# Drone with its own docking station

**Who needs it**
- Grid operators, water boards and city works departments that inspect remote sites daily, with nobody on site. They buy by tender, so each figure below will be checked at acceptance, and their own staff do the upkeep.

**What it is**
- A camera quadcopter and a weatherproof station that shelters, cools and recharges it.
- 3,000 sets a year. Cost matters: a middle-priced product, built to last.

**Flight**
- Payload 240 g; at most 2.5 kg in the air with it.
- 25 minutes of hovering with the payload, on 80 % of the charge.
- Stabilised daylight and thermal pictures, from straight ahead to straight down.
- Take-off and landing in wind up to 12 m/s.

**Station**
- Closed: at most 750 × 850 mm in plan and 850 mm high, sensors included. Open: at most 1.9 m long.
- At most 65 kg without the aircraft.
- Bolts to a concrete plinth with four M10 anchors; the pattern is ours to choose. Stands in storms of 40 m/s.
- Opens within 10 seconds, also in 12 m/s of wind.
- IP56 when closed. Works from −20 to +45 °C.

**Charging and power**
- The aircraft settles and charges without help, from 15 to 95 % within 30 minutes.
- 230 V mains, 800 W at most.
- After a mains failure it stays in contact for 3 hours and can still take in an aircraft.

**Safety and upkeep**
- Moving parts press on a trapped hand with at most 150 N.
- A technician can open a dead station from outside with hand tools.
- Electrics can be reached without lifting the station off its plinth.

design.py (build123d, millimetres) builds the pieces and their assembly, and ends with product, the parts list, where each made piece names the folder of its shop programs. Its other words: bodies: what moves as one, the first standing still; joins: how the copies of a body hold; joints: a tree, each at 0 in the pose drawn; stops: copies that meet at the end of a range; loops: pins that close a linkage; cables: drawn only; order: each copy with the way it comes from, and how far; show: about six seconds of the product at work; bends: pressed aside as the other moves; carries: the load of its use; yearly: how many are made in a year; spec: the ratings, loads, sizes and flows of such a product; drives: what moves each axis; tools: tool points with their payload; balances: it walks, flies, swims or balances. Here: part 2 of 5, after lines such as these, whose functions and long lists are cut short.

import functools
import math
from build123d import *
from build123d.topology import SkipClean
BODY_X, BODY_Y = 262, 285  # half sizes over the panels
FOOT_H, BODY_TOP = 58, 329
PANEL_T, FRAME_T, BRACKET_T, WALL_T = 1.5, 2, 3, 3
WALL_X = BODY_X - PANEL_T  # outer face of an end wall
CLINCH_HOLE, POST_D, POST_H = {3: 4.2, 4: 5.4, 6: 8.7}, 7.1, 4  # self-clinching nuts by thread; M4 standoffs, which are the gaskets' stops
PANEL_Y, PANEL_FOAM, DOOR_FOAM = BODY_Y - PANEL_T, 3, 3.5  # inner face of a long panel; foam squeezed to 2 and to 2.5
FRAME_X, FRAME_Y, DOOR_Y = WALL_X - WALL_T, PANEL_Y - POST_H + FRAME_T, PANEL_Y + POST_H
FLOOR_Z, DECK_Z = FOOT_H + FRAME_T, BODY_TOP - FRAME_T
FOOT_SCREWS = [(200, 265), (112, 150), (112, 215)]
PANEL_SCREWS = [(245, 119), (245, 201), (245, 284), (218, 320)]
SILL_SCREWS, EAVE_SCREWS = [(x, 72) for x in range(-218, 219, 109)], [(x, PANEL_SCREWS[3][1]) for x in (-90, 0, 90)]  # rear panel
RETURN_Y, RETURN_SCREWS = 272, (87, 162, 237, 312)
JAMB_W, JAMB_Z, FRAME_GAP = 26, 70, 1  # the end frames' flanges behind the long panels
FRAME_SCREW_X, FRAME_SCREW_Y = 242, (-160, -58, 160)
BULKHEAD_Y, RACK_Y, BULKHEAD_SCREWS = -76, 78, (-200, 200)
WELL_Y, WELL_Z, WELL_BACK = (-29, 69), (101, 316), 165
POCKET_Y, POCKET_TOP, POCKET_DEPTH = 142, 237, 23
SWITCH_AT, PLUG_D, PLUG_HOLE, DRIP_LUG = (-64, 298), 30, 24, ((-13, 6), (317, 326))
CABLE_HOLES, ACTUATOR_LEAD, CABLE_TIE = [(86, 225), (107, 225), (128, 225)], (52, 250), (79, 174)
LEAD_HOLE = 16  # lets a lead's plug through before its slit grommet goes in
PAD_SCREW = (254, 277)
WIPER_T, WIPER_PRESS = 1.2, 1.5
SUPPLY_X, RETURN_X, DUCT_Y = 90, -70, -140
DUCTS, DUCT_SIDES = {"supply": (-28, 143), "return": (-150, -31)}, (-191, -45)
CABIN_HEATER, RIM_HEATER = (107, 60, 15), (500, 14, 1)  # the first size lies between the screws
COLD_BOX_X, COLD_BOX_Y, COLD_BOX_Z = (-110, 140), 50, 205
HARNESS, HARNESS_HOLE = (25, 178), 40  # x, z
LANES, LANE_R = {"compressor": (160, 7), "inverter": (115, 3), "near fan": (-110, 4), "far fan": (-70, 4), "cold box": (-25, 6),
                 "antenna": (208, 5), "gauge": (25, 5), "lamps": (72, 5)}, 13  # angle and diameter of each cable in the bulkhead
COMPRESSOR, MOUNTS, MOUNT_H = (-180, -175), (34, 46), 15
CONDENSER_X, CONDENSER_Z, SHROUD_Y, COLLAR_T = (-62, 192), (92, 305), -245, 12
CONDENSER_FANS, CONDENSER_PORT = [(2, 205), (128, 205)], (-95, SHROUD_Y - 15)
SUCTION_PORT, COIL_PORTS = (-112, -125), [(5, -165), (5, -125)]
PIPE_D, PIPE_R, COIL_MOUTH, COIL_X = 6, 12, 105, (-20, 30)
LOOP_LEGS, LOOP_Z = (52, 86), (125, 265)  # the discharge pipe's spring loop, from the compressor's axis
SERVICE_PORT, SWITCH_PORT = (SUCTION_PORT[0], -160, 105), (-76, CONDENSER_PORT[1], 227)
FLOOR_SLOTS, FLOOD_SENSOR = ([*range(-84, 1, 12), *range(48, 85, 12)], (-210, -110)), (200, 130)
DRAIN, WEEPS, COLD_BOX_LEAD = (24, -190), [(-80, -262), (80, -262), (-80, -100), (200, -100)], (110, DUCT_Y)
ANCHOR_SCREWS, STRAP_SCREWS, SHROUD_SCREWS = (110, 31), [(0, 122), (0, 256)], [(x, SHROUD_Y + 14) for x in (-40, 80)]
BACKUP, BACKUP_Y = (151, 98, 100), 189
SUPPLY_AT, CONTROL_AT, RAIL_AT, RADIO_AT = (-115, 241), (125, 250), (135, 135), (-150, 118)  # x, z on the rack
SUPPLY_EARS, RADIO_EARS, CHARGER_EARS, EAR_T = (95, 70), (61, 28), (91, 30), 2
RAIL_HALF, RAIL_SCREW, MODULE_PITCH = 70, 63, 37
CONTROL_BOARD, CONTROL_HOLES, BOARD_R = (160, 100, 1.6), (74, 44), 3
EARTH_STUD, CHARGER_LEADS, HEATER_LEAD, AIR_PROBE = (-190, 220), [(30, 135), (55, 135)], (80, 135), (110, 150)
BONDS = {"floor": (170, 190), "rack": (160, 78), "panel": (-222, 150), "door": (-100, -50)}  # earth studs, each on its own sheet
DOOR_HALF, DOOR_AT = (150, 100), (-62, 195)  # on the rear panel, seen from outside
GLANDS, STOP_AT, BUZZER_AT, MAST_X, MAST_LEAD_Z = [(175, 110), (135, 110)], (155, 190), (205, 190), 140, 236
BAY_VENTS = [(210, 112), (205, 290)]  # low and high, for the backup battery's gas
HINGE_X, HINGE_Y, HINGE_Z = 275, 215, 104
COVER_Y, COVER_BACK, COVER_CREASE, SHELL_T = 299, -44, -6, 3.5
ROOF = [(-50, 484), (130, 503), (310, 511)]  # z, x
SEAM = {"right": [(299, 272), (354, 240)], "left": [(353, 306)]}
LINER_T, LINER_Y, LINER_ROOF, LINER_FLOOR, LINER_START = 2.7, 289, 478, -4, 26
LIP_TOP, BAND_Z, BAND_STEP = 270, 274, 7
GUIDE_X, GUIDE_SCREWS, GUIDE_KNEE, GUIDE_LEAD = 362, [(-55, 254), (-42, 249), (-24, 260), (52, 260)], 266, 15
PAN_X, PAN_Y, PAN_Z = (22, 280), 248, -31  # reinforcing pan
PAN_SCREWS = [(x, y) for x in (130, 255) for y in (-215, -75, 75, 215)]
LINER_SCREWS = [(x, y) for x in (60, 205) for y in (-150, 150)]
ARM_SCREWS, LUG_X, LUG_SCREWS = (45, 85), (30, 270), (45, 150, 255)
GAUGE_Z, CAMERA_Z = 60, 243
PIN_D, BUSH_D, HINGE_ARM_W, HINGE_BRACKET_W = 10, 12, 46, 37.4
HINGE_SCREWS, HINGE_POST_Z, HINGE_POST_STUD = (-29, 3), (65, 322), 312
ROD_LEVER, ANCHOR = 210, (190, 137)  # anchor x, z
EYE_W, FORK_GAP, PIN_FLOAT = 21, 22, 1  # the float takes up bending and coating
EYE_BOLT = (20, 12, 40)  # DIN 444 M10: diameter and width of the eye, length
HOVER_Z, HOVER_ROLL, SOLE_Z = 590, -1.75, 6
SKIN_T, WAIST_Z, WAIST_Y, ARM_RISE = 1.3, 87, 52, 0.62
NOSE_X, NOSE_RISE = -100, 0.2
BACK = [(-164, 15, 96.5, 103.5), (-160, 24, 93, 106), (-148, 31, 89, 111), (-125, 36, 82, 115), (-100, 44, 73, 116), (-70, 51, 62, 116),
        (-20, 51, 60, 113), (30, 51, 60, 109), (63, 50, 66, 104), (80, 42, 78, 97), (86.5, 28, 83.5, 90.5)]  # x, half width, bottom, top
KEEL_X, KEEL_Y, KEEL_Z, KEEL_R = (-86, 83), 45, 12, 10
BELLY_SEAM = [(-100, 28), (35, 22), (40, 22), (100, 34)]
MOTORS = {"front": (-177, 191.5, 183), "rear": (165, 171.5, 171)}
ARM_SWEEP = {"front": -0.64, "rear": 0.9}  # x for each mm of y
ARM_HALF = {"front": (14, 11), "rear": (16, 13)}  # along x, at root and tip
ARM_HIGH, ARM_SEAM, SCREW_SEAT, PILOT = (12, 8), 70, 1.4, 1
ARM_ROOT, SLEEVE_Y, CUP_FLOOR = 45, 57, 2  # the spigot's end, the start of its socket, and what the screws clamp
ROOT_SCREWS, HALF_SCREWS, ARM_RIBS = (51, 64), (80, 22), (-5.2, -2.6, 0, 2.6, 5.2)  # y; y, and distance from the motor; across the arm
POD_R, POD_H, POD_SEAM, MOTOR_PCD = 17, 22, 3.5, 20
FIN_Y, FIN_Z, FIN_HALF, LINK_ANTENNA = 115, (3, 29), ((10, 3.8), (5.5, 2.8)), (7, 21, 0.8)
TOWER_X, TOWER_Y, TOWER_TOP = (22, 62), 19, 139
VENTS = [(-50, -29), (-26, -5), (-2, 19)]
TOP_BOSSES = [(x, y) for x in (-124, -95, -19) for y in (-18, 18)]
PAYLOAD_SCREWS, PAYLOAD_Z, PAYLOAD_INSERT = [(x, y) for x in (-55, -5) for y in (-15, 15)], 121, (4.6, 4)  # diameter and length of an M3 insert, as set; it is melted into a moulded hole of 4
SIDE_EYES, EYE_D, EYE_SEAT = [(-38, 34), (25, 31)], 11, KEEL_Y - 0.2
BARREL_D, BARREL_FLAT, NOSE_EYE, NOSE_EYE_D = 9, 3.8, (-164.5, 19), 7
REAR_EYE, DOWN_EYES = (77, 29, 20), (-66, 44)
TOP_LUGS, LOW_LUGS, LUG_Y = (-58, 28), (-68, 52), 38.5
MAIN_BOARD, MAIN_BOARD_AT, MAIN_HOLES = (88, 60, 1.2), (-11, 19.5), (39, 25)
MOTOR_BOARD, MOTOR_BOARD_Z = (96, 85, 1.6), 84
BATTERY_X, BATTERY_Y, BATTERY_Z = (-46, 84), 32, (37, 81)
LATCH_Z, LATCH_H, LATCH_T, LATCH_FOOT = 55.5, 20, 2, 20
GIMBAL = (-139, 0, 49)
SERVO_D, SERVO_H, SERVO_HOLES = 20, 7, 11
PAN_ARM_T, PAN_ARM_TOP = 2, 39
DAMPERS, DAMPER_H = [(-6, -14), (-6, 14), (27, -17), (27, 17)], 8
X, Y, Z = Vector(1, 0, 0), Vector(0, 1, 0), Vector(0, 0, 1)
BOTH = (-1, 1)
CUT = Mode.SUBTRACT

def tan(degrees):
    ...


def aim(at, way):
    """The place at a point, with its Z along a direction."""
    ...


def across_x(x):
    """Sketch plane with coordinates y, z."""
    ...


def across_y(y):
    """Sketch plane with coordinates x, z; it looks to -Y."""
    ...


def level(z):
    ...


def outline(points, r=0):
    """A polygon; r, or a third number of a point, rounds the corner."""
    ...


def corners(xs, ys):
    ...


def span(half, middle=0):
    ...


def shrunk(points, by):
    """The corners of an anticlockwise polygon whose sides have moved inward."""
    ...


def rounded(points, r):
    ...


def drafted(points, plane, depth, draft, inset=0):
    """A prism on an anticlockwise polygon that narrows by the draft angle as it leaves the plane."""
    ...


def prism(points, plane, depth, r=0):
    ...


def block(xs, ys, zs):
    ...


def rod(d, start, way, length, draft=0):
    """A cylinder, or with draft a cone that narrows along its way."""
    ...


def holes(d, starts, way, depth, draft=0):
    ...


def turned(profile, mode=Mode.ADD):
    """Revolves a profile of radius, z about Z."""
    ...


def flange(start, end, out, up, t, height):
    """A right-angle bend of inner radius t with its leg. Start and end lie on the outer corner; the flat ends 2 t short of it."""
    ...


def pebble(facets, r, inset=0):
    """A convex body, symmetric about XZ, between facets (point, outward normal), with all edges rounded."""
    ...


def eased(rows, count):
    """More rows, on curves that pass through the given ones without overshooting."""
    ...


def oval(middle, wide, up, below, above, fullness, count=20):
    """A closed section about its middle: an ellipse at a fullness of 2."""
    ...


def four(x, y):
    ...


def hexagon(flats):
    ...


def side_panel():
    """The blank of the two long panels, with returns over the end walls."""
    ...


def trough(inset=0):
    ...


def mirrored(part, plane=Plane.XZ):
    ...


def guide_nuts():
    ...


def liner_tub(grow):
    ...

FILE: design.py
def make_seam_lip():
    """A stepped rubber collar round the right liner's edge, with gutters between its beads and a wiper that the left liner folds."""
    low, seat = SEAM["right"][-1][1], LINER_T - 1
    with BuildPart() as lip:
        for thick, z0, z1 in ((2, low, LIP_TOP), (4, low, low + 5), (3.4, low + 11, low + 14), (3.4, LIP_TOP - 5, LIP_TOP - 3),
                              (BAND_STEP - LINER_T + WIPER_PRESS, LIP_TOP - WIPER_T, LIP_TOP)):
            add(liner_tub(seat + thick) & block((302, 530), span(320), (z0, z1)))
        add(liner_tub(seat), mode=CUT)
        add([at * rod(6.2, (0, 0), -Z, 10) for at in guide_nuts()], mode=CUT)
    return lip.part


def make_seam_heater():
    """Lies in the lip's outer gutter and keeps it from freezing."""
    low, seat = SEAM["right"][-1][1] + 5.5, LINER_T + 1
    with BuildPart() as strip:
        add(liner_tub(seat + 1) & block((335, 530), span(320), (low, low + 5)))
        add(liner_tub(seat), mode=CUT)
    return strip.part


def make_blade_guide():
    """Keeps a blade's tip out of the seam as the covers meet. Its own tip is bent inward by 8, and leads the left liner over it."""
    t, knee = PANEL_T, GUIDE_KNEE
    fold = Axis((0, knee, 2 * t), X)
    with BuildPart() as plate:
        extrude(outline([(-65, 225, 2), (65, 225, 2), (65, knee), (-65, knee)]), t)
        revolve(plate.faces().sort_by(Axis.Y)[-1], fold, GUIDE_LEAD)
        add(prism([(-65, knee), (65, knee), *rounded([(65, 270), (29, 296), (-11, 296), (-65, 270)], 2)], level(0), t).rotate(fold, GUIDE_LEAD))
        holes(CLINCH_HOLE[3], GUIDE_SCREWS, Z, t)
    return plate.part


def make_near_blade_guide():
    return mirrored(make_blade_guide(), level(PANEL_T / 2))


def make_blade_pad():
    """Rubber on the shelf, where the blades are pushed aside."""
    with BuildPart() as pad:
        extrude(outline([(-50, -55), (-25, -80), (25, -80), (50, -55), (50, 55), (25, 80), (-25, 80), (-50, 55)], 12), 4)
    return pad.part


def make_cover_camera():
    """Wide-angle camera with its lamps; Z looks into the cabin."""
    with BuildPart() as camera:
        add(drafted(rounded(corners(span(19), span(17)), 7), level(0), 22, 8))
        fillet(camera.faces().sort_by(Axis.Z)[-1].edges(), 3)
        add(prism(corners(span(9), (-66, -10)), level(0), 9, 3))
        add([prism(corners(span(7, s * 16), (-66, -22)), level(0), 4) for s in BOTH])
        add([rod(15, (0, 0, 22), Z, 3, 20), rod(11, (0, -26, 9), Z, 4, 20)])
    return camera.part


# ======== Cover drive
def make_hinge_bracket():
    """About the hinge pin."""
    t, half, back = BRACKET_T, HINGE_BRACKET_W / 2, FRAME_X - HINGE_X
    with BuildPart() as bracket:
        add(block((back, back + t), span(half - 2 * t), (-38, 12)))
        for s in BOTH:
            flange((back, s * half, -38), (back, s * half, 12), Y * s, X, t, 11 - back)
        add(prism([(back, -38), (0, -38, 2), (0, -18, 3), (11, -7, 8), (11, 12, 10), (back, 12)], across_y(30), 60), mode=Mode.INTERSECT)
        holes(PIN_D, [(0, -half, 0)], Y, 2 * half)
        holes(CLINCH_HOLE[6], [(back, 0, z) for z in HINGE_SCREWS], X, t)
    return bracket.part


def make_hinge_arm():
    """About the hinge pin. With the cover level, the end of its web butts on the bracket's ears."""
    t, half, low = BRACKET_T, HINGE_ARM_W / 2, PAN_Z + BRACKET_T
    with BuildPart() as arm:
        add(block((0, 100), span(half - 2 * t), (low, low + t)))
        for s in BOTH:
            flange((0, s * half, low), (100, s * half, low), Y * s, Z, t, 19)
            add(prism([(0, low + 10), (24, low + 10), (24, low + 19), (7, 11, 9), (-11, 11, 10), (-11, -7, 9)], across_y(s * half), s * t))
        holes(BUSH_D, [(0, -half, 0)], Y, 2 * half)
        holes(CLINCH_HOLE[6], [(x, 0, low) for x in ARM_SCREWS], Z, t)
    return arm.part


def make_hinge_post():
    """A channel behind a hinge that leads its thrust to floor and deck."""
    t, back, (low, top) = FRAME_T, FRAME_X - FRAME_T, HINGE_POST_Z
    with BuildPart() as post:
        add(block((back - t, back), span(20 - 2 * t), HINGE_POST_Z))
        for s in BOTH:
            flange((back, s * 20, low), (back, s * 20, top), Y * s, -X, t, 20)
        holes(6.6, [(back, 0, HINGE_Z + z) for z in HINGE_SCREWS], -X, t)
        holes(4.5, [(back, 0, HINGE_POST_STUD)], -X, t)
    return post.part


def make_right_rod_lug():
    """With the left one, the push rod's fork: the eye bolt holds the pin down in its open notch. Its web stiffens the pan from edge to edge."""
    t, inner, low, r = BRACKET_T, FORK_GAP / 2, PAN_Z + BRACKET_T, PIN_D / 2
    ear = [(20, low + 18), (10.5, 9, 1.5), (r + 2, 9), (r + 0.1, 4), (r + 0.1, -r, r - 0.1)]
    with BuildPart() as lug:
        add(block(LUG_X, (inner + 2 * t, 42), (low, low + t)))
        flange((LUG_X[0], inner, low), (LUG_X[1], inner, low), -Y, Z, t, 18)
        add(Pos(ROD_LEVER, 0, 0) * prism(ear + [(-p[0], *p[1:]) for p in ear[::-1]], across_y(inner), -t))
        holes(CLINCH_HOLE[6], [(x, ANCHOR_SCREWS[1], low) for x in LUG_SCREWS], Z, t)
    return lug.part


def make_left_rod_lug():
    return mirrored(make_right_rod_lug())


def make_anchor_plate():
    """Two of these tie the push rods to each other and to the floor."""
    t, inner, (x, z) = BRACKET_T, FORK_GAP / 2, (ANCHOR[0], ANCHOR[1] - FLOOR_Z)
    half = [(130, 20), (130, z - 35, 10), (152, z - 13, 10), (x + 13, z - 13, 12), (x + 13, z + 13, 12)]
    with BuildPart() as plate:
        add(block(span(130), (inner + 2 * t, 42), (0, t)))
        flange((-130, inner, 0), (130, inner, 0), -Y, Z, t, 20)
        add(prism(half + [(-p[0], *p[1:]) for p in half[::-1]], across_y(inner), -t))
        add(prism(corners(span(80), (24, z - 16)), across_y(inner), -t, 12), mode=CUT)
        holes(PIN_D, [(s * x, inner, z) for s in BOTH], Y, t)
        holes(6.6, [(s * ANCHOR_SCREWS[0], ANCHOR_SCREWS[1], 0) for s in BOTH], Z, t)
    return plate.part


def pin_profile(grip):
    """Radius, z of a headed pin, from its tip; the head bears on z = 0."""
    r, tip = PIN_D / 2 - 0.025, grip + PIN_FLOAT + 3.8
    return [(r - 0.8, tip), (r, tip - 0.8), (r, 0), (7, 0), (7, -2.5)]


def pin_groove(grip):
    """Radius, from, to: DIN 6799 size 8."""
    return 4, grip + PIN_FLOAT, grip + PIN_FLOAT + 1.05


def grooved(profile, groove):
    with BuildPart() as pin:
        turned([(0, profile[0][1]), *profile, (0, profile[-1][1])])
        turned(corners((groove[0], groove[0] + 3), groove[1:]), CUT)
    return pin.part


def make_hinge_pin():
    return grooved(pin_profile(HINGE_ARM_W), pin_groove(HINGE_ARM_W))


def make_rod_pin():
    return grooved(pin_profile(FORK_GAP + 2 * BRACKET_T), pin_groove(FORK_GAP + 2 * BRACKET_T))


def pan_bolts():
    return [(x, s * HINGE_Y) for s in BOTH for x in ARM_SCREWS] + [(x, s * ANCHOR_SCREWS[1]) for s in BOTH for x in LUG_SCREWS]


def make_cover_pan():
    (x0, x1), t = PAN_X, BRACKET_T
    with BuildPart() as pan:
        add(block((x0 + 2 * t, x1 - 2 * t), span(PAN_Y - 2 * t), (PAN_Z, PAN_Z + t)))
        flange((x0, -185, PAN_Z), (x0, 185, PAN_Z), -X, Z, t, 20)
        flange((x1, 12 - PAN_Y, PAN_Z), (x1, PAN_Y - 12, PAN_Z), X, Z, t, 20)
        add(prism(corners(span(27, CABLE_HOLES[1][0]), (PAN_Z + 15, 0)), across_x(x1), -t, 4), mode=CUT)  # cables
        for s in BOTH:
            flange((x0 + 12, s * PAN_Y, PAN_Z), (x1 - 12, s * PAN_Y, PAN_Z), Y * s, Z, t, 20)
            add(prism(corners((78, 185), span(45, s * 130)), level(PAN_Z), t, 10), mode=CUT)
        for d, places in ((4.8, PAN_SCREWS), (CLINCH_HOLE[4], LINER_SCREWS), (6.6, pan_bolts()), (PIN_D + 1, [(ROD_LEVER, 0)])):
            holes(d, [(*p, PAN_Z) for p in places], Z, t)
    return pan.part


def make_actuator_case():
    """Electric push rod about its rear eye, along X: gear case, guide tube, and the motor beside it."""
    with BuildPart() as case:
        add(prism([(-11, -11, 10), (16, -11), (16, 11), (-11, 11, 10)], across_y(EYE_W / 2), EYE_W))
        add(prism(corners((-17, 58), span(19)), across_x(15), 37, 9))
        add(prism(corners(span(17), span(16)), across_x(52), 130, 4))
        add(rod(34, (52, 39, 0), X, 90))
        add([block((54, 178), span(1, s * 10), (15, 16)) for s in BOTH], mode=CUT)
        holes(20.1, [(28, 0, 0)], X, 160)
        holes(PIN_D + 0.05, [(0, -EYE_W / 2, 0)], Y, EYE_W)
    return case.part


def make_actuator_rod():
    """About the pin of its clevis."""
    with BuildPart() as push:
        add(rod(20, (0, 0, 0), -X, 165))
        add(rod(22, (0, -EYE_W / 2, 0), Y, EYE_W))
        add(block(span(13), span(EYE_BOLT[1] / 2 + 0.3), span(13)), mode=CUT)
        holes(PIN_D + 0.05, [(0, -EYE_W / 2, 0)], Y, EYE_W)
    return push.part


def roof_x(z):
    (z0, x0), (z1, x1), (z2, x2) = ROOF
    a, b = (x1 - x0) / (z1 - z0), (x2 - x1) / (z2 - z1)
    return x0 + (z - z0) * (a + (z - z1) * (b - a) / (z2 - z0))


def gauge_stub():
    """Where the mast's M20 stub leaves the roof's inner face; Z points inward."""
    inward = -Vector((roof_x(GAUGE_Z + 1) - roof_x(GAUGE_Z - 1)) / 2, 0, 1).normalized()
    return aim(Z * (-SHELL_T / 2) + inward * (SHELL_T / 2 + 0.02), inward)


def make_gauge_mast():
    """Wind gauge on a gasketed foot, with the outside camera and rain sensor at its top."""
    with BuildPart() as mast:
        turned([(0, -5), (24, -5), (24, 12), (17, 18), (17, 34), (7, 34), (7, 64.4), (9, 64.4), (9, 115), (0, 115)])
        split(bisect_by=Plane((0, 0, 0), z_dir=-gauge_stub().z_axis.direction))
        add([gauge_stub() * rod(20, (0, 0, 7), -Z, 14), prism(corners(span(24), span(19)), level(115), 30, 9)])
    return mast.part


def make_gauge_cups():
    with BuildPart() as cups:
        turned(corners((7.05, 16), (34.2, 64.2)))
        cup = rod(34, (48, -8, 49), Y, 17, 35).fuse(rod(5, (14, -4, 49), X, 24)).cut(rod(30, (48, -8, 49), Y, 15, 35))
        add([Rot(0, 0, a) * cup for a in (0, 120, 240)])
    return cups.part


def antenna_screws():
    return [(389 + x, y - 45) for x, y in four(22, 35)]


def make_antenna():
    with BuildPart() as antenna:
        add(prism(corners(span(29), span(42)), level(0), 2, 5))
        holes(3.4, four(22, 35), Z, 2)
    return antenna.part


def frame_screws():
    return [(s * FRAME_SCREW_X, s * y) for s in BOTH for y in FRAME_SCREW_Y]


def partition_screws():
    return [(x, y) for y in (BULKHEAD_Y + 14, RACK_Y + 14) for x in BULKHEAD_SCREWS]


def floor_nuts():
    return frame_screws() + partition_screws() + STRAP_SCREWS + [(FLOOD_SENSOR[0], FLOOD_SENSOR[1] + 20)]


def foot_screws():
    """Foot by foot: the two right ones, then the two left ones."""
    return [(s * x, s * hand * y) for hand in (1, -1) for s in (1, -1) for x, y in FOOT_SCREWS]


def anchor_screws():
    return four(*ANCHOR_SCREWS)


def mounts(x=0, y=0):
    return [(x + a, y + b) for a, b in four(*MOUNTS)]


def make_floor():
    t = FRAME_T
    with BuildPart() as floor:
        add(block(span(FRAME_X), span(FRAME_Y - 2 * t), (0, t)))
        for s in BOTH:
            flange((-FRAME_X, s * FRAME_Y, 0), (FRAME_X, s * FRAME_Y, 0), Y * s, Z, t, 24)
        add([block(span(JAMB_W + FRAME_GAP, s * FRAME_X), span(BODY_Y), (JAMB_Z - FRAME_GAP - FOOT_H, 24)) for s in BOTH], mode=CUT)
        holes(6.6, foot_screws() + mounts(*COMPRESSOR), Z, t)
        holes(CLINCH_HOLE[4], floor_nuts(), Z, t)
        holes(CLINCH_HOLE[6], anchor_screws(), Z, t)
        holes(POST_D, [(x, FRAME_Y, z - FOOT_H) for x, z in SILL_SCREWS], -Y, t)
        holes(6, [EARTH_STUD, *WEEPS], Z, t)
        holes(4, [BONDS["floor"]], Z, t)
        holes(15.2, [DRAIN], Z, t)
        holes(4.5, SHROUD_SCREWS, Z, t)
        add([prism(corners(span(3, x), FLOOR_SLOTS[1]), level(0), t, 2) for x in FLOOR_SLOTS[0]], mode=CUT)  # fresh air for the condenser
    return floor.part


def make_end_frame():
    t = FRAME_T
    with BuildPart() as frame:
        add(block((FRAME_X - t, FRAME_X), span(FRAME_Y - 2 * t), (FLOOR_Z + 2 * t, DECK_Z - 2 * t)))
        flange((FRAME_X, -250, FLOOR_Z), (FRAME_X, 250, FLOOR_Z), -Z, -X, t, 28)
        for y0, y1 in ((-250, WELL_Y[0] - 12), (POCKET_Y + 10, 250)):
            flange((FRAME_X, y0, DECK_Z), (FRAME_X, y1, DECK_Z), Z, -X, t, 28)
        for s in BOTH:
            flange((FRAME_X, s * FRAME_Y, JAMB_Z), (FRAME_X, s * FRAME_Y, DECK_Z - 2 * t), Y * s, -X, t, JAMB_W)
            holes(POST_D, [(x, s * FRAME_Y, z) for x, z in PANEL_SCREWS[:3]], Y * -s, t)
            holes(CLINCH_HOLE[4], [(FRAME_X, s * RETURN_Y, z) for z in RETURN_SCREWS], -X, t)
            holes(4, [(FRAME_X, s * HINGE_Y, HINGE_POST_STUD)], -X, t)
            holes(6.6, [(FRAME_X, s * HINGE_Y, HINGE_Z + dz) for dz in HINGE_SCREWS], -X, t)
        for z in (FLOOR_Z, DECK_Z - t):
            holes(4.5 if z == FLOOR_Z else CLINCH_HOLE[4], [(FRAME_SCREW_X, y, z) for y in FRAME_SCREW_Y], Z, t)
        add(prism(corners((WELL_Y[0] - 7, POCKET_Y + 7), (WELL_Z[0] - 7, 340)), across_x(FRAME_X), -t, 8), mode=CUT)
        add(prism(corners((-185, -90), (160, 290)), across_x(FRAME_X), -t, 15), mode=CUT)
        holes(PLUG_HOLE + 3, [(FRAME_X, *SWITCH_AT)], -X, t)
    return frame.part


def cold_box_screws():
    return [(x, DUCT_Y + s * 35) for x in (COLD_BOX_X[0] - 9, COLD_BOX_X[1] + 9) for s in BOTH]


def cabin_fan_screws():
    return [(SUPPLY_X + x, DUCT_Y + y) for x, y in four(35.75, 35.75)]  # 80 mm fan


def make_deck():
    """About its top face."""
    t, eave = FRAME_T, FRAME_X - JAMB_W - FRAME_GAP
    with BuildPart() as deck:
        add(block(span(WALL_X), span(FRAME_Y - 2 * t), (-t, 0)))
        add([block((s * (eave + t), s * WALL_X), span(PANEL_Y - 0.5), (-t, 0)) for s in BOTH])
        chamfer([e for e in deck.edges().filter_by(Axis.Z) if abs(e.center().X) > WALL_X - 1], 1.5)
        for s in BOTH:
            flange((-eave, s * FRAME_Y, 0), (eave, s * FRAME_Y, 0), Y * s, -Z, t, 18)
            holes(POST_D, [(x, s * FRAME_Y, z - BODY_TOP) for x, z in panel_screws()[6:] + EAVE_SCREWS * (s > 0)], Y * -s, t)
        holes(4.5, frame_screws() + partition_screws() + cold_box_screws(), -Z, t)
        holes(CLINCH_HOLE[4], four(*PAD_SCREW) + four(*CHARGER_EARS) + cabin_fan_screws(), -Z, t)
        holes(76, [(SUPPLY_X, DUCT_Y)], -Z, t)
        holes(LEAD_HOLE, [*CHARGER_LEADS, HEATER_LEAD], -Z, t)
        holes(10, [AIR_PROBE], -Z, t)
        add(prism(corners(span(30, RETURN_X), span(40, DUCT_Y)), level(0), -t, 8), mode=CUT)
    return deck.part


def partition(y):
    """An upright sheet from floor to deck, with a flange at each and a way for the harness."""
    t = FRAME_T
    add(block(span(226), (y, y + t), (FLOOR_Z + 2 * t, DECK_Z - 2 * t)))
    for z, out, d in ((FLOOR_Z, -Z, 4.5), (DECK_Z, Z, CLINCH_HOLE[4])):
        flange((-226, y, z), (226, y, z), out, Y, t, 24)
        holes(d, [(x, y + 14, z) for x in BULKHEAD_SCREWS], -out, t)
    holes(HARNESS_HOLE, [(HARNESS[0], y, HARNESS[1])], Y, t)


def make_grommet(hole, wall, bore):
    with BuildPart() as grommet:
        r = hole / 2
        turned([(bore / 2, -wall - 1), (r + 0.6, -wall - 1), (r + 0.6, -wall), (r, -wall), (r, 0), (r + 2, 0), (r + 2, 1.2), (bore / 2, 1.2)])
    return grommet.part


def make_bulkhead():
    """Parts the wet cooling bay from the electrics; on the left it steps round the end wall's cable pocket."""
    (low, top), end, pocket = (FLOOR_Z + 2 * FRAME_T, DECK_Z - 2 * FRAME_T), FRAME_X - FRAME_T - 1, FRAME_X - POCKET_DEPTH - 1
    with BuildPart() as bulkhead:
        add(block(span(end), (BULKHEAD_Y, BULKHEAD_Y + FRAME_T), (low, top)))
        partition(BULKHEAD_Y)
        add(prism(corners((-BODY_X, -pocket), (WELL_Z[0] + 8, POCKET_TOP + 4)), across_y(BULKHEAD_Y), -FRAME_T, 2), mode=CUT)
    return bulkhead.part


def make_harness_seal():
    """Shuts the bulkhead's grommet once the plugs are through; each cable is pressed into its hole by a slit."""
    with BuildPart() as seal:
        add(prism(corners(*[span(HARNESS_HOLE / 2 + 2)] * 2), level(0), 2, 17))
        for angle, d in LANES.values():
            add([Rot(0, 0, -angle) * way for way in (rod(d - 0.2, (LANE_R, 0), Z, 2), block((LANE_R, HARNESS_HOLE), span(0.5), (0, 2)))], mode=CUT)
    return seal.part


def panel_screws():
    return [(s * x, z) for x, z in PANEL_SCREWS for s in BOTH]


def make_panel_gasket():
    with BuildPart() as gasket:
        add(prism(corners(span(255), (FLOOR_Z, DECK_Z)), level(0), PANEL_FOAM, 3))
        add(prism(corners(span(233), (82, 311)), level(0), PANEL_FOAM, 5), mode=CUT)
        holes(POST_D, panel_screws() + SILL_SCREWS + EAVE_SCREWS, Z, PANEL_FOAM)
    return gasket.part


def make_well_seal():
    """Shuts the back of a well round the two anchor plates."""
    with BuildPart() as seal:
        with BuildSketch():
            RectangleRounded(44, 50, 4)
            with Locations(*((s * (FORK_GAP + BRACKET_T) / 2, 0) for s in BOTH)):
                Rectangle(BRACKET_T - 0.5, 25.5, mode=CUT)  # squeezed by 0.25 a side
        extrude(amount=2)
    return seal.part


def rack_screws():
    return [(at[0] + x, at[1] + z) for at, half in ((SUPPLY_AT, SUPPLY_EARS), (RADIO_AT, RADIO_EARS)) for x, z in four(*half)]


def rail_screws():
    return [(RAIL_AT[0] + s * RAIL_SCREW, RAIL_AT[1]) for s in BOTH]


def control_holes():
    return four(*CONTROL_HOLES) + [(0, s * CONTROL_HOLES[1]) for s in BOTH]


def control_posts():
    return [(CONTROL_AT[0] + x, CONTROL_AT[1] + z) for x, z in control_holes()]


def make_rack():
    with BuildPart() as rack:
        partition(RACK_Y)
        for d, places in ((CLINCH_HOLE[4], rack_screws() + rail_screws()), (CLINCH_HOLE[3], control_posts()), (4, [BONDS["rack"]])):
            holes(d, [(x, RACK_Y, z) for x, z in places], Y, FRAME_T)
    return rack.part


def make_rail():
    """EN 60715 top hat, 35 x 7.5."""
    half = [(13.5, 0), (13.5, 6.5), (17.5, 6.5), (17.5, 7.5), (12.5, 7.5), (12.5, 1)]
    with BuildPart() as rail:
        add(prism(half + [(-y, z) for y, z in half[::-1]], across_x(-RAIL_HALF), 2 * RAIL_HALF))
        holes(4.5, [(s * RAIL_SCREW, 0) for s in BOTH], Z, 1)
    return rail.part


def make_rail_module():
    """Two units of 18 mm for the top-hat rail."""
    half = [(17.6, 7.5), (17.6, 6.4), (16.8, 6.4), (17.6, 3), (42, 3), (42, 50), (22.5, 50), (22.5, 70)]
    with BuildPart() as module:
        add(prism(half + [(-y, z) for y, z in half[::-1]], across_x(-18), 36))
        add(block(span(14), span(4), (70, 77)))
    return module.part


def make_backup_battery():
    length, width, high = BACKUP
    with BuildPart() as battery:
        add(prism(corners(span(length / 2), span(width / 2)), level(0), high - 5, 4))
        fillet(battery.faces().sort_by(Axis.Z)[-1].edges(), 2)
        add([block((58, 66), span(3, s * 35), (high - 5, high)) for s in BOTH])
    return battery.part


def make_battery_strap():
    t, end, half, top = PANEL_T, BACKUP[0] / 2 + 1.8, BACKUP[1] / 2 + 1.8, BACKUP[2] - 3 + PANEL_T
    with BuildPart() as strap:
        add([block(span(20), span(half - 2 * t), (top - t, top)), block(span(end - 2 * t), span(12), (top - t, top))])
        for s in BOTH:
            flange((s * end, -12, top), (s * end, 12, top), X * s, -Z, t, 20)
            flange((-20, s * half, top), (20, s * half, top), Y * s, -Z, t, top - 2 * t)
            flange((-20, s * (half - t), 0), (20, s * (half - t), 0), -Z, Y * s, t, 26)
        holes(4.5, [(x, y - BACKUP_Y) for x, y in STRAP_SCREWS], Z, t)
    return strap.part


def make_strap_pad():
    """Squeezed by a third, it takes up the spread of the battery's height."""
    with BuildPart() as pad:
        add(prism(corners(span(55), span(20)), level(0), PANEL_FOAM, 3))
    return pad.part


def door_screws():
    return [(a * (DOOR_HALF[0] - 9), b * (DOOR_HALF[1] - 9)) for a in (-1, 0, 1) for b in (-1, 0, 1) if a or b]


def mast_screws():
    return [(MAST_X + x, 280 + z) for x, z in four(22, 18)]


def on_door(points):
    return [(DOOR_AT[0] + x, DOOR_AT[1] + z) for x, z in points]


def make_rear_panel():
    with BuildPart() as panel:
        side_panel()
        add(prism(corners(*(span(half - 18, at) for half, at in zip(DOOR_HALF, DOOR_AT))), across_y(-PANEL_Y), PANEL_T, 8), mode=CUT)
        for d, places in ((POST_D, on_door(door_screws())), (CLINCH_HOLE[4], mast_screws()), (4.5, SILL_SCREWS + EAVE_SCREWS), (4, [BONDS["panel"]]),
                          (20.4, GLANDS + BAY_VENTS), (22.3, [STOP_AT, BUZZER_AT]), (LEAD_HOLE, [(MAST_X, MAST_LEAD_Z)])):
            holes(d, [(x, -BODY_Y, z) for x, z in places], Y, PANEL_T)
    return panel.part


def make_service_door():
    with BuildPart() as door:
        add(prism(corners(*map(span, DOOR_HALF)), level(0), PANEL_T, 10))
        holes(4.5, door_screws(), Z, PANEL_T)
        holes(4, [BONDS["door"]], Z, PANEL_T)
    return door.part


def make_door_gasket():
    with BuildPart() as gasket:
        add(prism(corners(*map(span, DOOR_HALF)), level(0), DOOR_FOAM, 10))
        add(prism(corners(*(span(half - 18) for half in DOOR_HALF)), level(0), DOOR_FOAM, 8), mode=CUT)
        holes(POST_D, door_screws(), Z, DOOR_FOAM)
    return gasket.part


def make_antenna_bracket():
    """About the top of its face on the rear panel."""
    t = BRACKET_T
    with BuildPart() as bracket:
        add(prism([(-35, -135, 10), (35, -135, 10), (35, -2 * t), (-35, -2 * t)], level(0), -t))
        flange((-35, 0, 0), (35, 0, 0), Y, -Z, t, 70)
        holes(4.5, [(x - MAST_X, 0, z - 320) for x, z in mast_screws()], -Y, t)
        holes(4.5, [(x, y - 100) for x, y in four(14, 14)], -Z, t)
    return bracket.part


def make_positioning_module():
    with BuildPart() as module:
        turned([(0, 0), (30, 0), (55, 18, 5), (55, 40, 12), (30, 58, 25), (0, 58)])
        holes(4, four(14, 14), Z, 8)
    return module.part


def socket(at, way, length):
    """A pipe stub whose belled end takes a pipe."""
    return rod(PIPE_D + 3, at, -way, length) - rod(PIPE_D + 0.1, at, -way, 10)


def make_compressor():
    """Hermetic rotary compressor with its accumulator and inverter, standing on its mounts."""
    x, y = (a - b for a, b in zip(SUCTION_PORT, COMPRESSOR))
    with BuildPart() as compressor:
        add(prism(corners(*(span(half + 12) for half in MOUNTS)), level(0), 2, 12))
        turned([(0, 2), (45, 2), (45, 135, 18), (0, 135)])
        add([rod(30, (x, y, 12), Z, 50), rod(12, (0, 0, 24), (x, y, 0), 78), block(span(25), (-62, -40), (50, 110))])
        add([socket((0, 0, 152), Z, 18), socket((x, y, 77), Z, 16), socket(Vector(SERVICE_PORT) - (*COMPRESSOR, FLOOR_Z + MOUNT_H), -Y, 22)])
        holes(6.6, mounts(), Z, 2)
    return compressor.part


def make_service_valve():
    """Capped access valve with a 1/4 in SAE flare, on a tail for brazing."""
    with BuildPart() as valve:
        turned([(0, -10), (PIPE_D / 2, -10), (PIPE_D / 2, 14), (5.5, 14), (5.5, 30, 1), (0, 30)])
        add(prism(hexagon(12), level(14), 5))
    return valve.part


def make_pressure_switch():
    with BuildPart() as switch:
        turned([(0, -10), (PIPE_D / 2, -10), (PIPE_D / 2, 20), (8, 20), (8, 45, 2), (0, 45)])
    return switch.part


def condenser_screws():
    return [(x, z) for x in (CONDENSER_X[0] + 8, CONDENSER_X[1] - 8) for z in (CONDENSER_Z[0] + 10, CONDENSER_Z[1] - 10)]


def make_condenser():
    (x0, x1), (z0, z1), (px, py) = CONDENSER_X, CONDENSER_Z, CONDENSER_PORT
    with BuildPart() as coil:
        add(block(CONDENSER_X, (SHROUD_Y - 30, SHROUD_Y), CONDENSER_Z))
        add([block((x0 + 16, x1 - 16), (SHROUD_Y - 30, SHROUD_Y), (z, z + 6)) for z in range(z0 + 6, z1 - 8, 10)], mode=CUT)
        for z in (110, 227):
            add([rod(10, (px - 5, py, z - 17), X, x0 - px + 6), socket((px, py, z), Z, 17)])
        add(socket(SWITCH_PORT, Z, 17))
        holes(4, [(x, SHROUD_Y, z) for x, z in condenser_screws()], -Y, 8)
        holes(9, [(x, SHROUD_Y, z) for x, z in condenser_fan_screws()], -Y, 5)
    return coil.part

def make_condenser_collar():
    """Squeezed to 8.5 between coil and vent panel, it leaves the hot air no way back to the fans."""
    (x0, x1), (z0, z1) = CONDENSER_X, CONDENSER_Z
    with BuildPart() as collar:
        add(prism(corners((x0 - 8, x1 + 8), (z0 - 6, z1 + 5)), level(0), COLLAR_T, 5))
        add(prism(corners((x0 + 16, x1 - 16), (z0 + 8, z1 - 13)), level(0), COLLAR_T, 5), mode=CUT)
    return collar.part


def condenser_fan_screws():
    return [(x + a, z + b) for x, z in CONDENSER_FANS for a, b in four(52.5, 52.5)]  # 120 mm fans


def make_fan_shroud():
    t = FRAME_T
    with BuildPart() as shroud:
        add(block(CONDENSER_X, (SHROUD_Y, SHROUD_Y + t), (FLOOR_Z + 2 * t, CONDENSER_Z[1])))
        flange((CONDENSER_X[0], SHROUD_Y, FLOOR_Z), (CONDENSER_X[1], SHROUD_Y, FLOOR_Z), -Z, Y, t, 21)
        for d, places in ((114, CONDENSER_FANS), (CLINCH_HOLE[4], condenser_fan_screws()), (4.5, condenser_screws())):
            holes(d, [(x, SHROUD_Y, z) for x, z in places], Y, t)
        holes(CLINCH_HOLE[4], [(*p, FLOOR_Z) for p in SHROUD_SCREWS], Z, t)
    return shroud.part


def cold_box_body(inset=0):
    return drafted(rounded(corners(COLD_BOX_X, span(COLD_BOX_Y, DUCT_Y)), 9), level(DECK_Z), COLD_BOX_Z + inset - DECK_Z, 1.5, inset)


def make_cold_box():
    """Holds the evaporator in the cabin's air and gathers its drips."""
    with BuildPart() as box:
        add(cold_box_body())
        fillet(box.faces().sort_by(Axis.Z)[0].edges(), 4)
        add(prism(corners((COLD_BOX_X[0] - 17, COLD_BOX_X[1] + 17), span(COLD_BOX_Y + 7, DUCT_Y)), level(DECK_Z), -WALL_T, 8))
        add([rod(12, (55, DUCT_Y, COLD_BOX_Z), -Z, 18, 1), *(rod(8.4, (*p, DECK_Z), -Z, 13, 1) for p in cold_box_screws())])
        add(cold_box_body(WALL_T), mode=CUT)
        holes(8, [(55, DUCT_Y, COLD_BOX_Z + WALL_T)], -Z, 21, 1)
        holes(LEAD_HOLE, [(*COLD_BOX_LEAD, COLD_BOX_Z)], Z, WALL_T)
        holes(PIPE_D + 4, [(*p, COLD_BOX_Z) for p in COIL_PORTS], Z, WALL_T)
        holes(4.5, [(*p, COLD_BOX_Z) for p in evaporator_screws()], Z, WALL_T)
        holes(3.4, [(*p, DECK_Z) for p in cold_box_screws()], -Z, 11.5, 0.5)
    return box.part


def evaporator_screws():
    return [(sum(COIL_X) / 2 + s * 17, DUCT_Y) for s in BOTH]


def heater_place():
    """On the evaporator's outlet face; X points up."""
    return Plane((COIL_X[1], DUCT_Y, (COLD_BOX_Z + WALL_T + DECK_Z) / 2), Z, X).location


def heater_screws():
    return [heater_place() * Pos(s * CABIN_HEATER[0] / 2, 0) for s in BOTH]


def make_evaporator():
    low = COLD_BOX_Z + WALL_T
    with BuildPart() as coil:
        add(block(COIL_X, span(43, DUCT_Y), (low, DECK_Z)))
        add([block(COIL_X, (y, y + 4), (low + 12, DECK_Z - 12)) for y in range(DUCT_Y - 37, DUCT_Y + 37, 7)], mode=CUT)
        add([socket((*p, COIL_MOUTH), -Z, low - COIL_MOUTH) for p in COIL_PORTS])  # long, to keep the torch from the cold box
        holes(4, [(*p, low) for p in evaporator_screws()], Z, 8)
        holes(4, [at.position for at in heater_screws()], -X, 8)
    return coil.part


def make_cabin_heater():
    pitch, width, deep = CABIN_HEATER
    with BuildPart() as heater:
        add([block(span(pitch / 2 - 7), span(width / 2), (0, deep)), block(span(pitch / 2 + 5), span(8), (0, EAR_T))])
        add([block(span(2.5, x), span(11, s * 14), (0, deep)) for x in range(-42, 43, 7) for s in BOTH], mode=CUT)
        holes(4.5, [(s * pitch / 2, 0) for s in BOTH], Z, EAR_T)
    return heater.part


def pipe_ways():
    (cx, cy), (sx, sy), (liquid, gas) = COMPRESSOR, SUCTION_PORT, COIL_PORTS
    midway, low, end = [(a + b) / 2 for a, b in zip(CONDENSER_PORT, liquid)], COIL_MOUTH - 22, COIL_MOUTH + 10
    toward, (dip, top) = (Vector(CONDENSER_PORT) - COMPRESSOR).normalized(), LOOP_Z
    down, up = ((cx + toward.X * leg, cy + toward.Y * leg) for leg in LOOP_LEGS)
    return {"discharge": [(cx, cy, 217), (cx, cy, top), (*down, top), (*down, dip), (*up, dip), (*up, top), (*CONDENSER_PORT, top), (*CONDENSER_PORT, 217)],
            "liquid": [(*CONDENSER_PORT, 100), (*CONDENSER_PORT, 128), (*midway, 128), (*midway, low), (*liquid, low), (*liquid, end)],
            "suction": [(sx, sy, 142), (sx, sy, 178), (sx + 50, sy, 178), (sx + 50, sy, low), (*gas, low), (*gas, end)]}


def pipe(name):
    way = pipe_ways()[name]
    with BuildPart() as tube:
        with BuildLine() as path:
            FilletPolyline(*way, radius=PIPE_R)
        with BuildSketch(Plane(way[0])):
            Circle(PIPE_D / 2)
            Circle(PIPE_D / 2 - 1, mode=CUT)
        sweep(path=path.line)
    return tube.part


def make_discharge_pipe():
    return pipe("discharge")


def make_liquid_pipe():
    return pipe("liquid")


def make_suction_pipe():
    return pipe("suction")


def make_air_probe():
    """A thermistor in a rubber plug."""
    with BuildPart() as probe:
        turned([(0, -FRAME_T - 6), (7, -FRAME_T - 6), (7, -FRAME_T), (5, -FRAME_T), (5, 0), (5.6, 0), (2.5, 4), (2.5, 14, 2), (0, 14)])
    return probe.part


def make_drain_tube():
    with BuildPart() as tube:
        add([rod(15, (0, 0, 20), -Z, 30), rod(22, (0, 0, 0), -Z, 23), rod(16, (0, 0, -13), -Y, 95)])
        add([rod(17.6, (0, y, -13), -Y, 6, 7) for y in (-76, -85)])
        add([rod(10, (0, 0, 20), -Z, 39), rod(11, (0, 0, -13), -Y, 95)], mode=CUT)
    return tube.part


def duct_body(name, inset=0):
    return drafted(rounded(corners(DUCTS[name], DUCT_SIDES), 10), level(BODY_TOP - 10), 150, 3, inset - 0.5)


def duct(name):
    """Sealed to the deck round the pad's slots: what rains in runs to the cold box and its drain."""
    with BuildPart() as walls:
        add(duct_body(name))
        add([duct_body(name, 2), trough(WALL_T + 0.3)], mode=CUT)
        split(bisect_by=level(BODY_TOP))
    return walls.part


def make_air_duct():
    return duct("supply")


def make_return_duct():
    return duct("return")


# ======== Aircraft: airframe
def waist(x=0, y=0):
    """Height of the line between hull and top shell, which rises along the nose and the arms."""
    return WAIST_Z + max(0, (NOSE_X - x) * NOSE_RISE, (abs(y) - WAIST_Y) * ARM_RISE)


def above_waist(lift=0):
    vee = prism([(y, waist(y=y) + lift) for y in (-280, -WAIST_Y, WAIST_Y, 280)], across_x(-260), 520)
    return vee.split(Plane((NOSE_X, 0, WAIST_Z + lift), z_dir=(NOSE_RISE, 0, 1)), Keep.TOP)


def below_seam(lift=0):
    (x0, z0), *_, (x1, z1) = BELLY_SEAM
    return prism([(-260, z0 + lift), *((x, z + lift) for x, z in BELLY_SEAM), (260, z1 + lift), (260, -80), (-260, -80)], across_y(200), 400)


def arm_middle(arm, y, straight=True):
    x, reach, _ = MOTORS[arm]
    return Vector(x + (abs(y) - reach) * ARM_SWEEP[arm], y, WAIST_Z + (y - WAIST_Y) * ARM_RISE if straight else waist(y=y))


def arm_section(arm, y, inset=0, flare=0, chin=0):
    along = (abs(y) - ARM_SEAM) / (MOTORS[arm][1] - ARM_SEAM)
    wide, high = (a + (b - a) * along for a, b in (ARM_HALF[arm], ARM_HIGH))
    high -= inset * math.hypot(1, ARM_RISE)
    return oval(arm_middle(arm, y, not flare), X * (wide + flare - inset * math.hypot(1, ARM_SWEEP[arm])), Z, high + chin, high + flare / 2, 2.8)


def keel(inset=0):
    (front, rear), lean = KEEL_X, -tan(1.5)
    return pebble([((front, 0, 20), (-1, 0, lean)), ((rear, 0, 35), (1, 0, lean)), ((0, KEEL_Y, 25), (0, 1, lean)), ((0, 0, KEEL_Z), (0, 0, -1)),
                   ((62, 0, KEEL_Z), (1, 0, -1)), ((0, 0, WAIST_Z + KEEL_R), (0, 0, 1))], KEEL_R, inset)


def shoulder(arm, inset=0):
    flares = [(26 + inset, 10, 10), (38, 9.5, 10), (47, 5, 6), (53, 1.2, 1), (SLEEVE_Y, 0, 0)]
    flare = Solid.make_loft([arm_section(arm, y, inset, flare, chin) for y, flare, chin in flares])
    return flare.fuse(Solid.make_loft([arm_section(arm, y, inset) for y in (SLEEVE_Y, ARM_SEAM + bool(inset))], ruled=True), glue=True)


def nose_face():
    """The plane of the two forward lenses, on the waist line; its Y runs across the aircraft."""
    return Plane((NOSE_EYE[0], 0, waist(NOSE_EYE[0])), (NOSE_RISE, 0, 1), (-1, 0, NOSE_RISE))


def nose_barrels(d, start, end):
    return [nose_face() * rod(d, (0, s * NOSE_EYE[1], start), Z, end - start) for s in BOTH]


@functools.cache
def fuselage(inset=0):
    """Keel, back, four flaring shoulders, the antenna tower and the forward lenses' hoods. With an inset, the room inside."""
    rows, sections = eased(BACK, 26), []
    for k, (x, *sizes) in enumerate(rows):
        before, after = rows[max(k - 1, 0)], rows[min(k + 1, len(rows) - 1)]
        wide, low, high = (inset * min(math.hypot(1, (b - a) / (after[0] - before[0])), 1.5) for a, b in zip(before[1:], after[1:]))
        middle = Vector(x + inset * ((k == 0) - (k == len(rows) - 1)), 0, waist(x))
        sections.append(oval(middle, Y * (sizes[0] - wide), Z, middle.Z - sizes[1] - low, sizes[2] - high - middle.Z, 2.6, 28))
    tower = [((TOWER_X[0], 0, TOWER_TOP), (-1, 0, 0.08)), ((TOWER_X[1], 0, TOWER_TOP), (1, 0, 0.12)), ((0, TOWER_Y, TOWER_TOP), (0, 1, 0.08)),
             ((0, 0, TOWER_TOP), (0, 0, 1)), ((0, 0, 80), (0, 0, -1))]
    with BuildPart() as body:
        add(Solid.make_loft(sections))
        add(keel(inset))
        add(pebble(tower, 5, inset))
        for arm in MOTORS:
            right = shoulder(arm, inset)
            add([right, right.mirror(Plane.XZ)])
        add(nose_barrels(NOSE_EYE_D + 0.1 + 2 * (SKIN_T - inset), -14 + inset, bool(inset)))
    return body.part


def top_lugs():
    return [(x, s * LUG_Y) for x in TOP_LUGS for s in BOTH]


def low_lugs():
    return [(x, s * LUG_Y) for x in LOW_LUGS for s in BOTH]


def arm_point(arm, y, side=1):
    middle = arm_middle(arm, y)
    return Vector(middle.X, side * middle.Y, middle.Z)


def arm_screws():
    """Two in each spigot: each clamps the floor of a cup in the arm between a boss of the hull and a post of the top shell."""
    return [arm_point(arm, y, s) for arm in MOTORS for s in BOTH for y in ROOT_SCREWS]


def half_screws(arm, side=1):
    return [arm_point(arm, y, side) for y in (HALF_SCREWS[0], MOTORS[arm][1] - HALF_SCREWS[1])]


def pilot_posts(places, way, within):
    """Posts for 2.2 tapping screws; their ends stand in the other half's bosses and locate it."""
    add([(rod(4.6, at - way * PILOT, way, 32, -0.6) & within).solid() for at in places])
    holes(1.8, [at - way * PILOT for at in places], way, 5.6)


def pilot_bosses(places, way, within):
    add([(rod(7.2, at, way, 32, -0.6) & within).solid() for at in places])
    holes(4.7, places, way, PILOT)
    holes(2.5, places, way, PILOT + SCREW_SEAT)
    holes(4.6, [at + way * (PILOT + SCREW_SEAT) for at in places], way, 32, -0.6)


def side_eyes():
    return [Plane((x, s * EYE_SEAT, z), Z, Y * s).location for x, z in SIDE_EYES for s in BOTH]


def belly_eyes():
    x, y, z = REAR_EYE
    return [Plane((x - 0.6, s * y, z), Z, X).location for s in BOTH] + [Plane((x, 0, KEEL_Z + 0.2), X, -Z).location for x in DOWN_EYES]


def eye_seat(reach=2):
    """A spot face for a vision camera's bezel, and a hole whose flat clocks it."""
    keyed = rod(BARREL_D + 0.1, (0, 0), -Z, 2).split(across_x(BARREL_FLAT + 0.05), Keep.BOTTOM)
    return keyed.fuse(rod(EYE_D + 0.2, (0, 0), Z, reach))


def gimbal_screws():
    return [(GIMBAL[0], s * SERVO_HOLES / 2) for s in BOTH]


def damper_top():
    return GIMBAL[2] + PAN_ARM_TOP + SERVO_H + PANEL_T + DAMPER_H


def make_top_shell():
    seat = MOTOR_BOARD_Z + MOTOR_BOARD[2]
    with BuildPart() as shell:
        add(fuselage() - fuselage(SKIN_T))
        add(above_waist(), mode=Mode.INTERSECT)
        posts = [rod(7, (*p, seat), Z, 30, -1) for p in top_lugs()] + [rod(5, (*p, damper_top() + PANEL_T), Z, 16, -1) for p in gimbal_screws()]
        posts += [rod(4.8, p + Z * CUP_FLOOR, Z, 18, -1) for p in arm_screws()] + [rod(3, (GIMBAL[0] + DAMPERS[-1][0], 0, damper_top() + PANEL_T), Z, 16, -1)]
        curtains = [drafted(corners((VENTS[0][0] - 2.5, VENTS[-1][1] + 3.5), span(0.5, s * (MOTOR_BOARD[1] / 2 + 1))), level(MOTOR_BOARD_Z - 2), 30, -0.5) for s in BOTH]
        add(Compound(posts + curtains) & fuselage(SKIN_T / 2))  # the curtains turn rain from the vents down past the motor board
        for at in TOP_BOSSES:
            top, normal = fuselage().find_intersection_points(Axis((*at, TOWER_TOP), -Z))[0]
            add(rod(7, top - normal * 0.6, normal, 1.3, 35))
        for at in PAYLOAD_SCREWS:
            top, _ = fuselage().find_intersection_points(Axis((*at, TOWER_TOP), -Z))[0]
            add(rod(8, top - Z * 0.7, Z, PAYLOAD_Z - top.Z + 0.7, 1))
            holes(PAYLOAD_INSERT[0], [(*at, PAYLOAD_Z)], -Z, PAYLOAD_Z - top.Z - 0.5)
        holes(4.6, [(*p, seat + SCREW_SEAT) for p in top_lugs()], Z, 32, -1)
        holes(2.5, [(*p, seat) for p in top_lugs()], Z, SCREW_SEAT)
        holes(1.8, [(*p, damper_top() + PANEL_T) for p in gimbal_screws()], Z, 5.6)
        holes(1.8, arm_screws(), Z, 8.8)
        for xs in VENTS:
            vent = [(xs[0] - 0.3, WAIST_Z - 1), (xs[1] + 0.3, WAIST_Z - 1), (xs[1], WAIST_Z + 4), (xs[0], WAIST_Z + 4)]
            add([prism(vent, across_y(s * KEEL_Y), -s * 15) for s in BOTH], mode=CUT)
        add(beacon_body(-0.05), mode=CUT)
    return shell.part


def beacon_body(inset=0):
    return drafted(rounded(corners(span(11, -93), span(7)), 5), level(112), 9, 3, inset)


def make_beacon():
    with BuildPart() as beacon:
        add(beacon_body())
        fillet(beacon.faces().sort_by(Axis.Z)[-1].edges(), 2)
    return beacon.part


def battery_mouth():
    return drafted(rounded(corners(span(BATTERY_Y + 0.6), (BATTERY_Z[0] - 0.6, BATTERY_Z[1] + 0.6)), 4), across_x(100), -30, 0.6)


def brow(side):
    """The rain ledge over a pair of side cameras."""
    return Solid.make_loft([across_y(side * y) * outline([(-46 + e, 52 - h), (26 - e, 47.5 - h), (26 - e, 47.5 + h), (-46 + e, 52 + h)]).outer_wire()
                            for y, e, h in ((KEEL_Y, 0, 2), (KEEL_Y + 3, 4, 0.6))], ruled=True)


def latch_window(side):
    return block((56, 61), (side * 43, side * 50), span(6.5, LATCH_Z))


def gimbal_bay():
    return drafted(rounded([(-153, -24.5), (-96, -34), (-96, 34), (-153, 24.5)], 11), level(WAIST_Z + 14), -35, 1)


def hull_lugs():
    return [(*p, MOTOR_BOARD_Z - 9, MOTOR_BOARD_Z) for p in top_lugs()] + [(*p, 23, BATTERY_Z[0] - 1) for p in low_lugs()]


def pilaster(x, side, low, top, half, ys):
    """A strip up the hull's side that narrows as it rises; ys gives its two faces at a height."""
    return Solid.make_loft([level(z) * outline(corners(span(half + (top - z) * tan(0.6), x), sorted(side * y for y in ys(z)))).outer_wire() for z in (low, top)], ruled=True)


def pilaster_face(z):
    return KEEL_Y - SKIN_T - 0.3 - (z - 25) * tan(0.6)


def lug(x, y, low, top):
    """A screw boss, tied by a web to a pilaster."""
    side = math.copysign(1, y)
    strip = pilaster(x, side, 20, top - 1, 4, lambda z: (pilaster_face(z), KEEL_Y - SKIN_T / 2 + (z - 25) * tan(1.5))).cut(below_seam()).solid()
    strip = strip.split(Plane((x, side * (KEEL_Y + 0.45), 70), z_dir=(0, side, tan(0.6))), Keep.BOTTOM) if top > 70 else strip
    web = pilaster(x, side, max(low, 28), top - 1, 0.9, lambda z: (LUG_Y + 2, KEEL_Y - 1))
    return strip.fuse(web, rod(5.6, (x, y, low), Z, top - low, 1)).cut(rod(1.8, (x, y, low), Z, top - low))


def make_hull():
    with BuildPart() as hull:
        add(fuselage())
        bosses = [rod(6.8, p, -Z, 24, -1) for p in arm_screws()]  # each stands in an arm's spigot and keys it
        add(fuselage(SKIN_T) - bosses, mode=CUT)
        add([above_waist() - bosses, below_seam()], mode=CUT)
        add([*(lug(*sizes) for sizes in hull_lugs()), *(brow(s) for s in BOTH)])
        wells = [rod(4.6, p - Z * SCREW_SEAT, -Z, 18, -1).fuse(rod(2.5, p + Z, -Z, SCREW_SEAT + 2)) for p in arm_screws()]
        eyes = [at * eye_seat() for at in side_eyes()]
        add([battery_mouth(), gimbal_bay(), *eyes, *wells, *(latch_window(s) for s in BOTH)], mode=CUT)
    return hull.part


def main_holes():
    return [(MAIN_BOARD_AT[0] + x, y) for x, y in four(*MAIN_HOLES)]


def belly_feet():
    return [(x, s * 35) for x in (-69, 42) for s in BOTH]


def belly_bulges(inset=0):
    """Four short feet and the hoods of the two rear cameras."""
    feet = [drafted(rounded(corners(span(15, x), span(8, y)), 7), level(20), SOLE_Z + inset - 20, 10, inset) for x, y in belly_feet()]
    x, y, z = REAR_EYE
    return feet + [drafted(rounded(corners((55, x), span(9, s * y)), 2.5), level(z + 9), inset - 17.5, 1.5, inset) for s in BOTH]


def make_belly():
    floor = KEEL_Z + SKIN_T
    with BuildPart() as belly:
        add(fuselage() & below_seam(8))
        add(belly_bulges())
        add([fuselage(SKIN_T) & below_seam(9), *belly_bulges(SKIN_T)], mode=CUT)
        add(below_seam(), mode=Mode.INTERSECT)
        add([rod(7.4, (*p, SOLE_Z + 0.5), Z, 22.5 - SOLE_Z, 1) for p in low_lugs()])
        holes(5.1, [(*p, SOLE_Z) for p in low_lugs()], Z, 21.6 - SOLE_Z, 1)
        holes(2.5, [(*p, 21) for p in low_lugs()], Z, 2)
        add([rod(4.8, (*p, floor - 0.5), Z, MAIN_BOARD_AT[1] - floor + 0.5, 1) for p in main_holes()])
        holes(1.8, [(*p, MAIN_BOARD_AT[1]) for p in main_holes()], -Z, 6.2)
        add([at * eye_seat() for at in belly_eyes()], mode=CUT)
        holes(2, [(x - 7, y, SOLE_Z) for x, y in belly_feet()], Z, SKIN_T)  # weeps
        inlets = [(x, span(9, s * 16)) for x in range(36, 53, 4) for s in BOTH] + [(x, span(16)) for x in range(56, 69, 4)]
        add([prism(corners(span(1.25, x), ys), level(KEEL_Z - 1), 12, 1) for x, ys in inlets], mode=CUT)
    return belly.part


def arm_bore(arm, start=ARM_ROOT - 1, grow=0):
    """The cable way; the wall is thickest at the root."""
    y0, y1 = SLEEVE_Y, MOTORS[arm][1] - 6
    wall = lambda y: 2 * SKIN_T - SKIN_T * (y - y0) / (y1 - y0)
    return Solid.make_loft([arm_section(arm, y, wall(y) - grow) for y in (start, y1)], ruled=True)


def fin_plane(arm, side=1):
    return Plane(arm_point(arm, FIN_Y, side), (ARM_SWEEP[arm], side, 0), Z)


def fin(arm, inset=0):
    """With an inset, the room for a link antenna, which opens into the cable way."""
    (low, top), plans = FIN_Z, [shrunk(rounded(corners(*map(span, half)), 2), inset) for half in FIN_HALF]
    return Solid.make_loft([fin_plane(arm).offset(z) * outline(plan).outer_wire() for z, plan in zip((low - inset, top - inset), plans)], ruled=True)


def antenna_place(arm, side):
    """On the inner face of a fin's flank."""
    (_, wide), (_, narrow) = FIN_HALF
    lean, z = (wide - narrow) / (FIN_Z[1] - FIN_Z[0]), LINK_ANTENNA[1] / 2 + 0.5
    return fin_plane(arm, side).location * Plane((0, narrow - SKIN_T + z * lean, FIN_Z[1] - SKIN_T - z), X, (0, -1, -lean)).location


def pod_room(arm):
    x, y, z = MOTORS[arm]
    return rod(2 * POD_R - 7, (x, y, z - POD_H - 12), Z, POD_H + 9.5, 1)


def motor_holes(x=0, y=0):
    return [(x + MOTOR_PCD / 2 * math.cos(math.radians(a)), y + MOTOR_PCD / 2 * math.sin(math.radians(a))) for a in (0, 120, 240)]
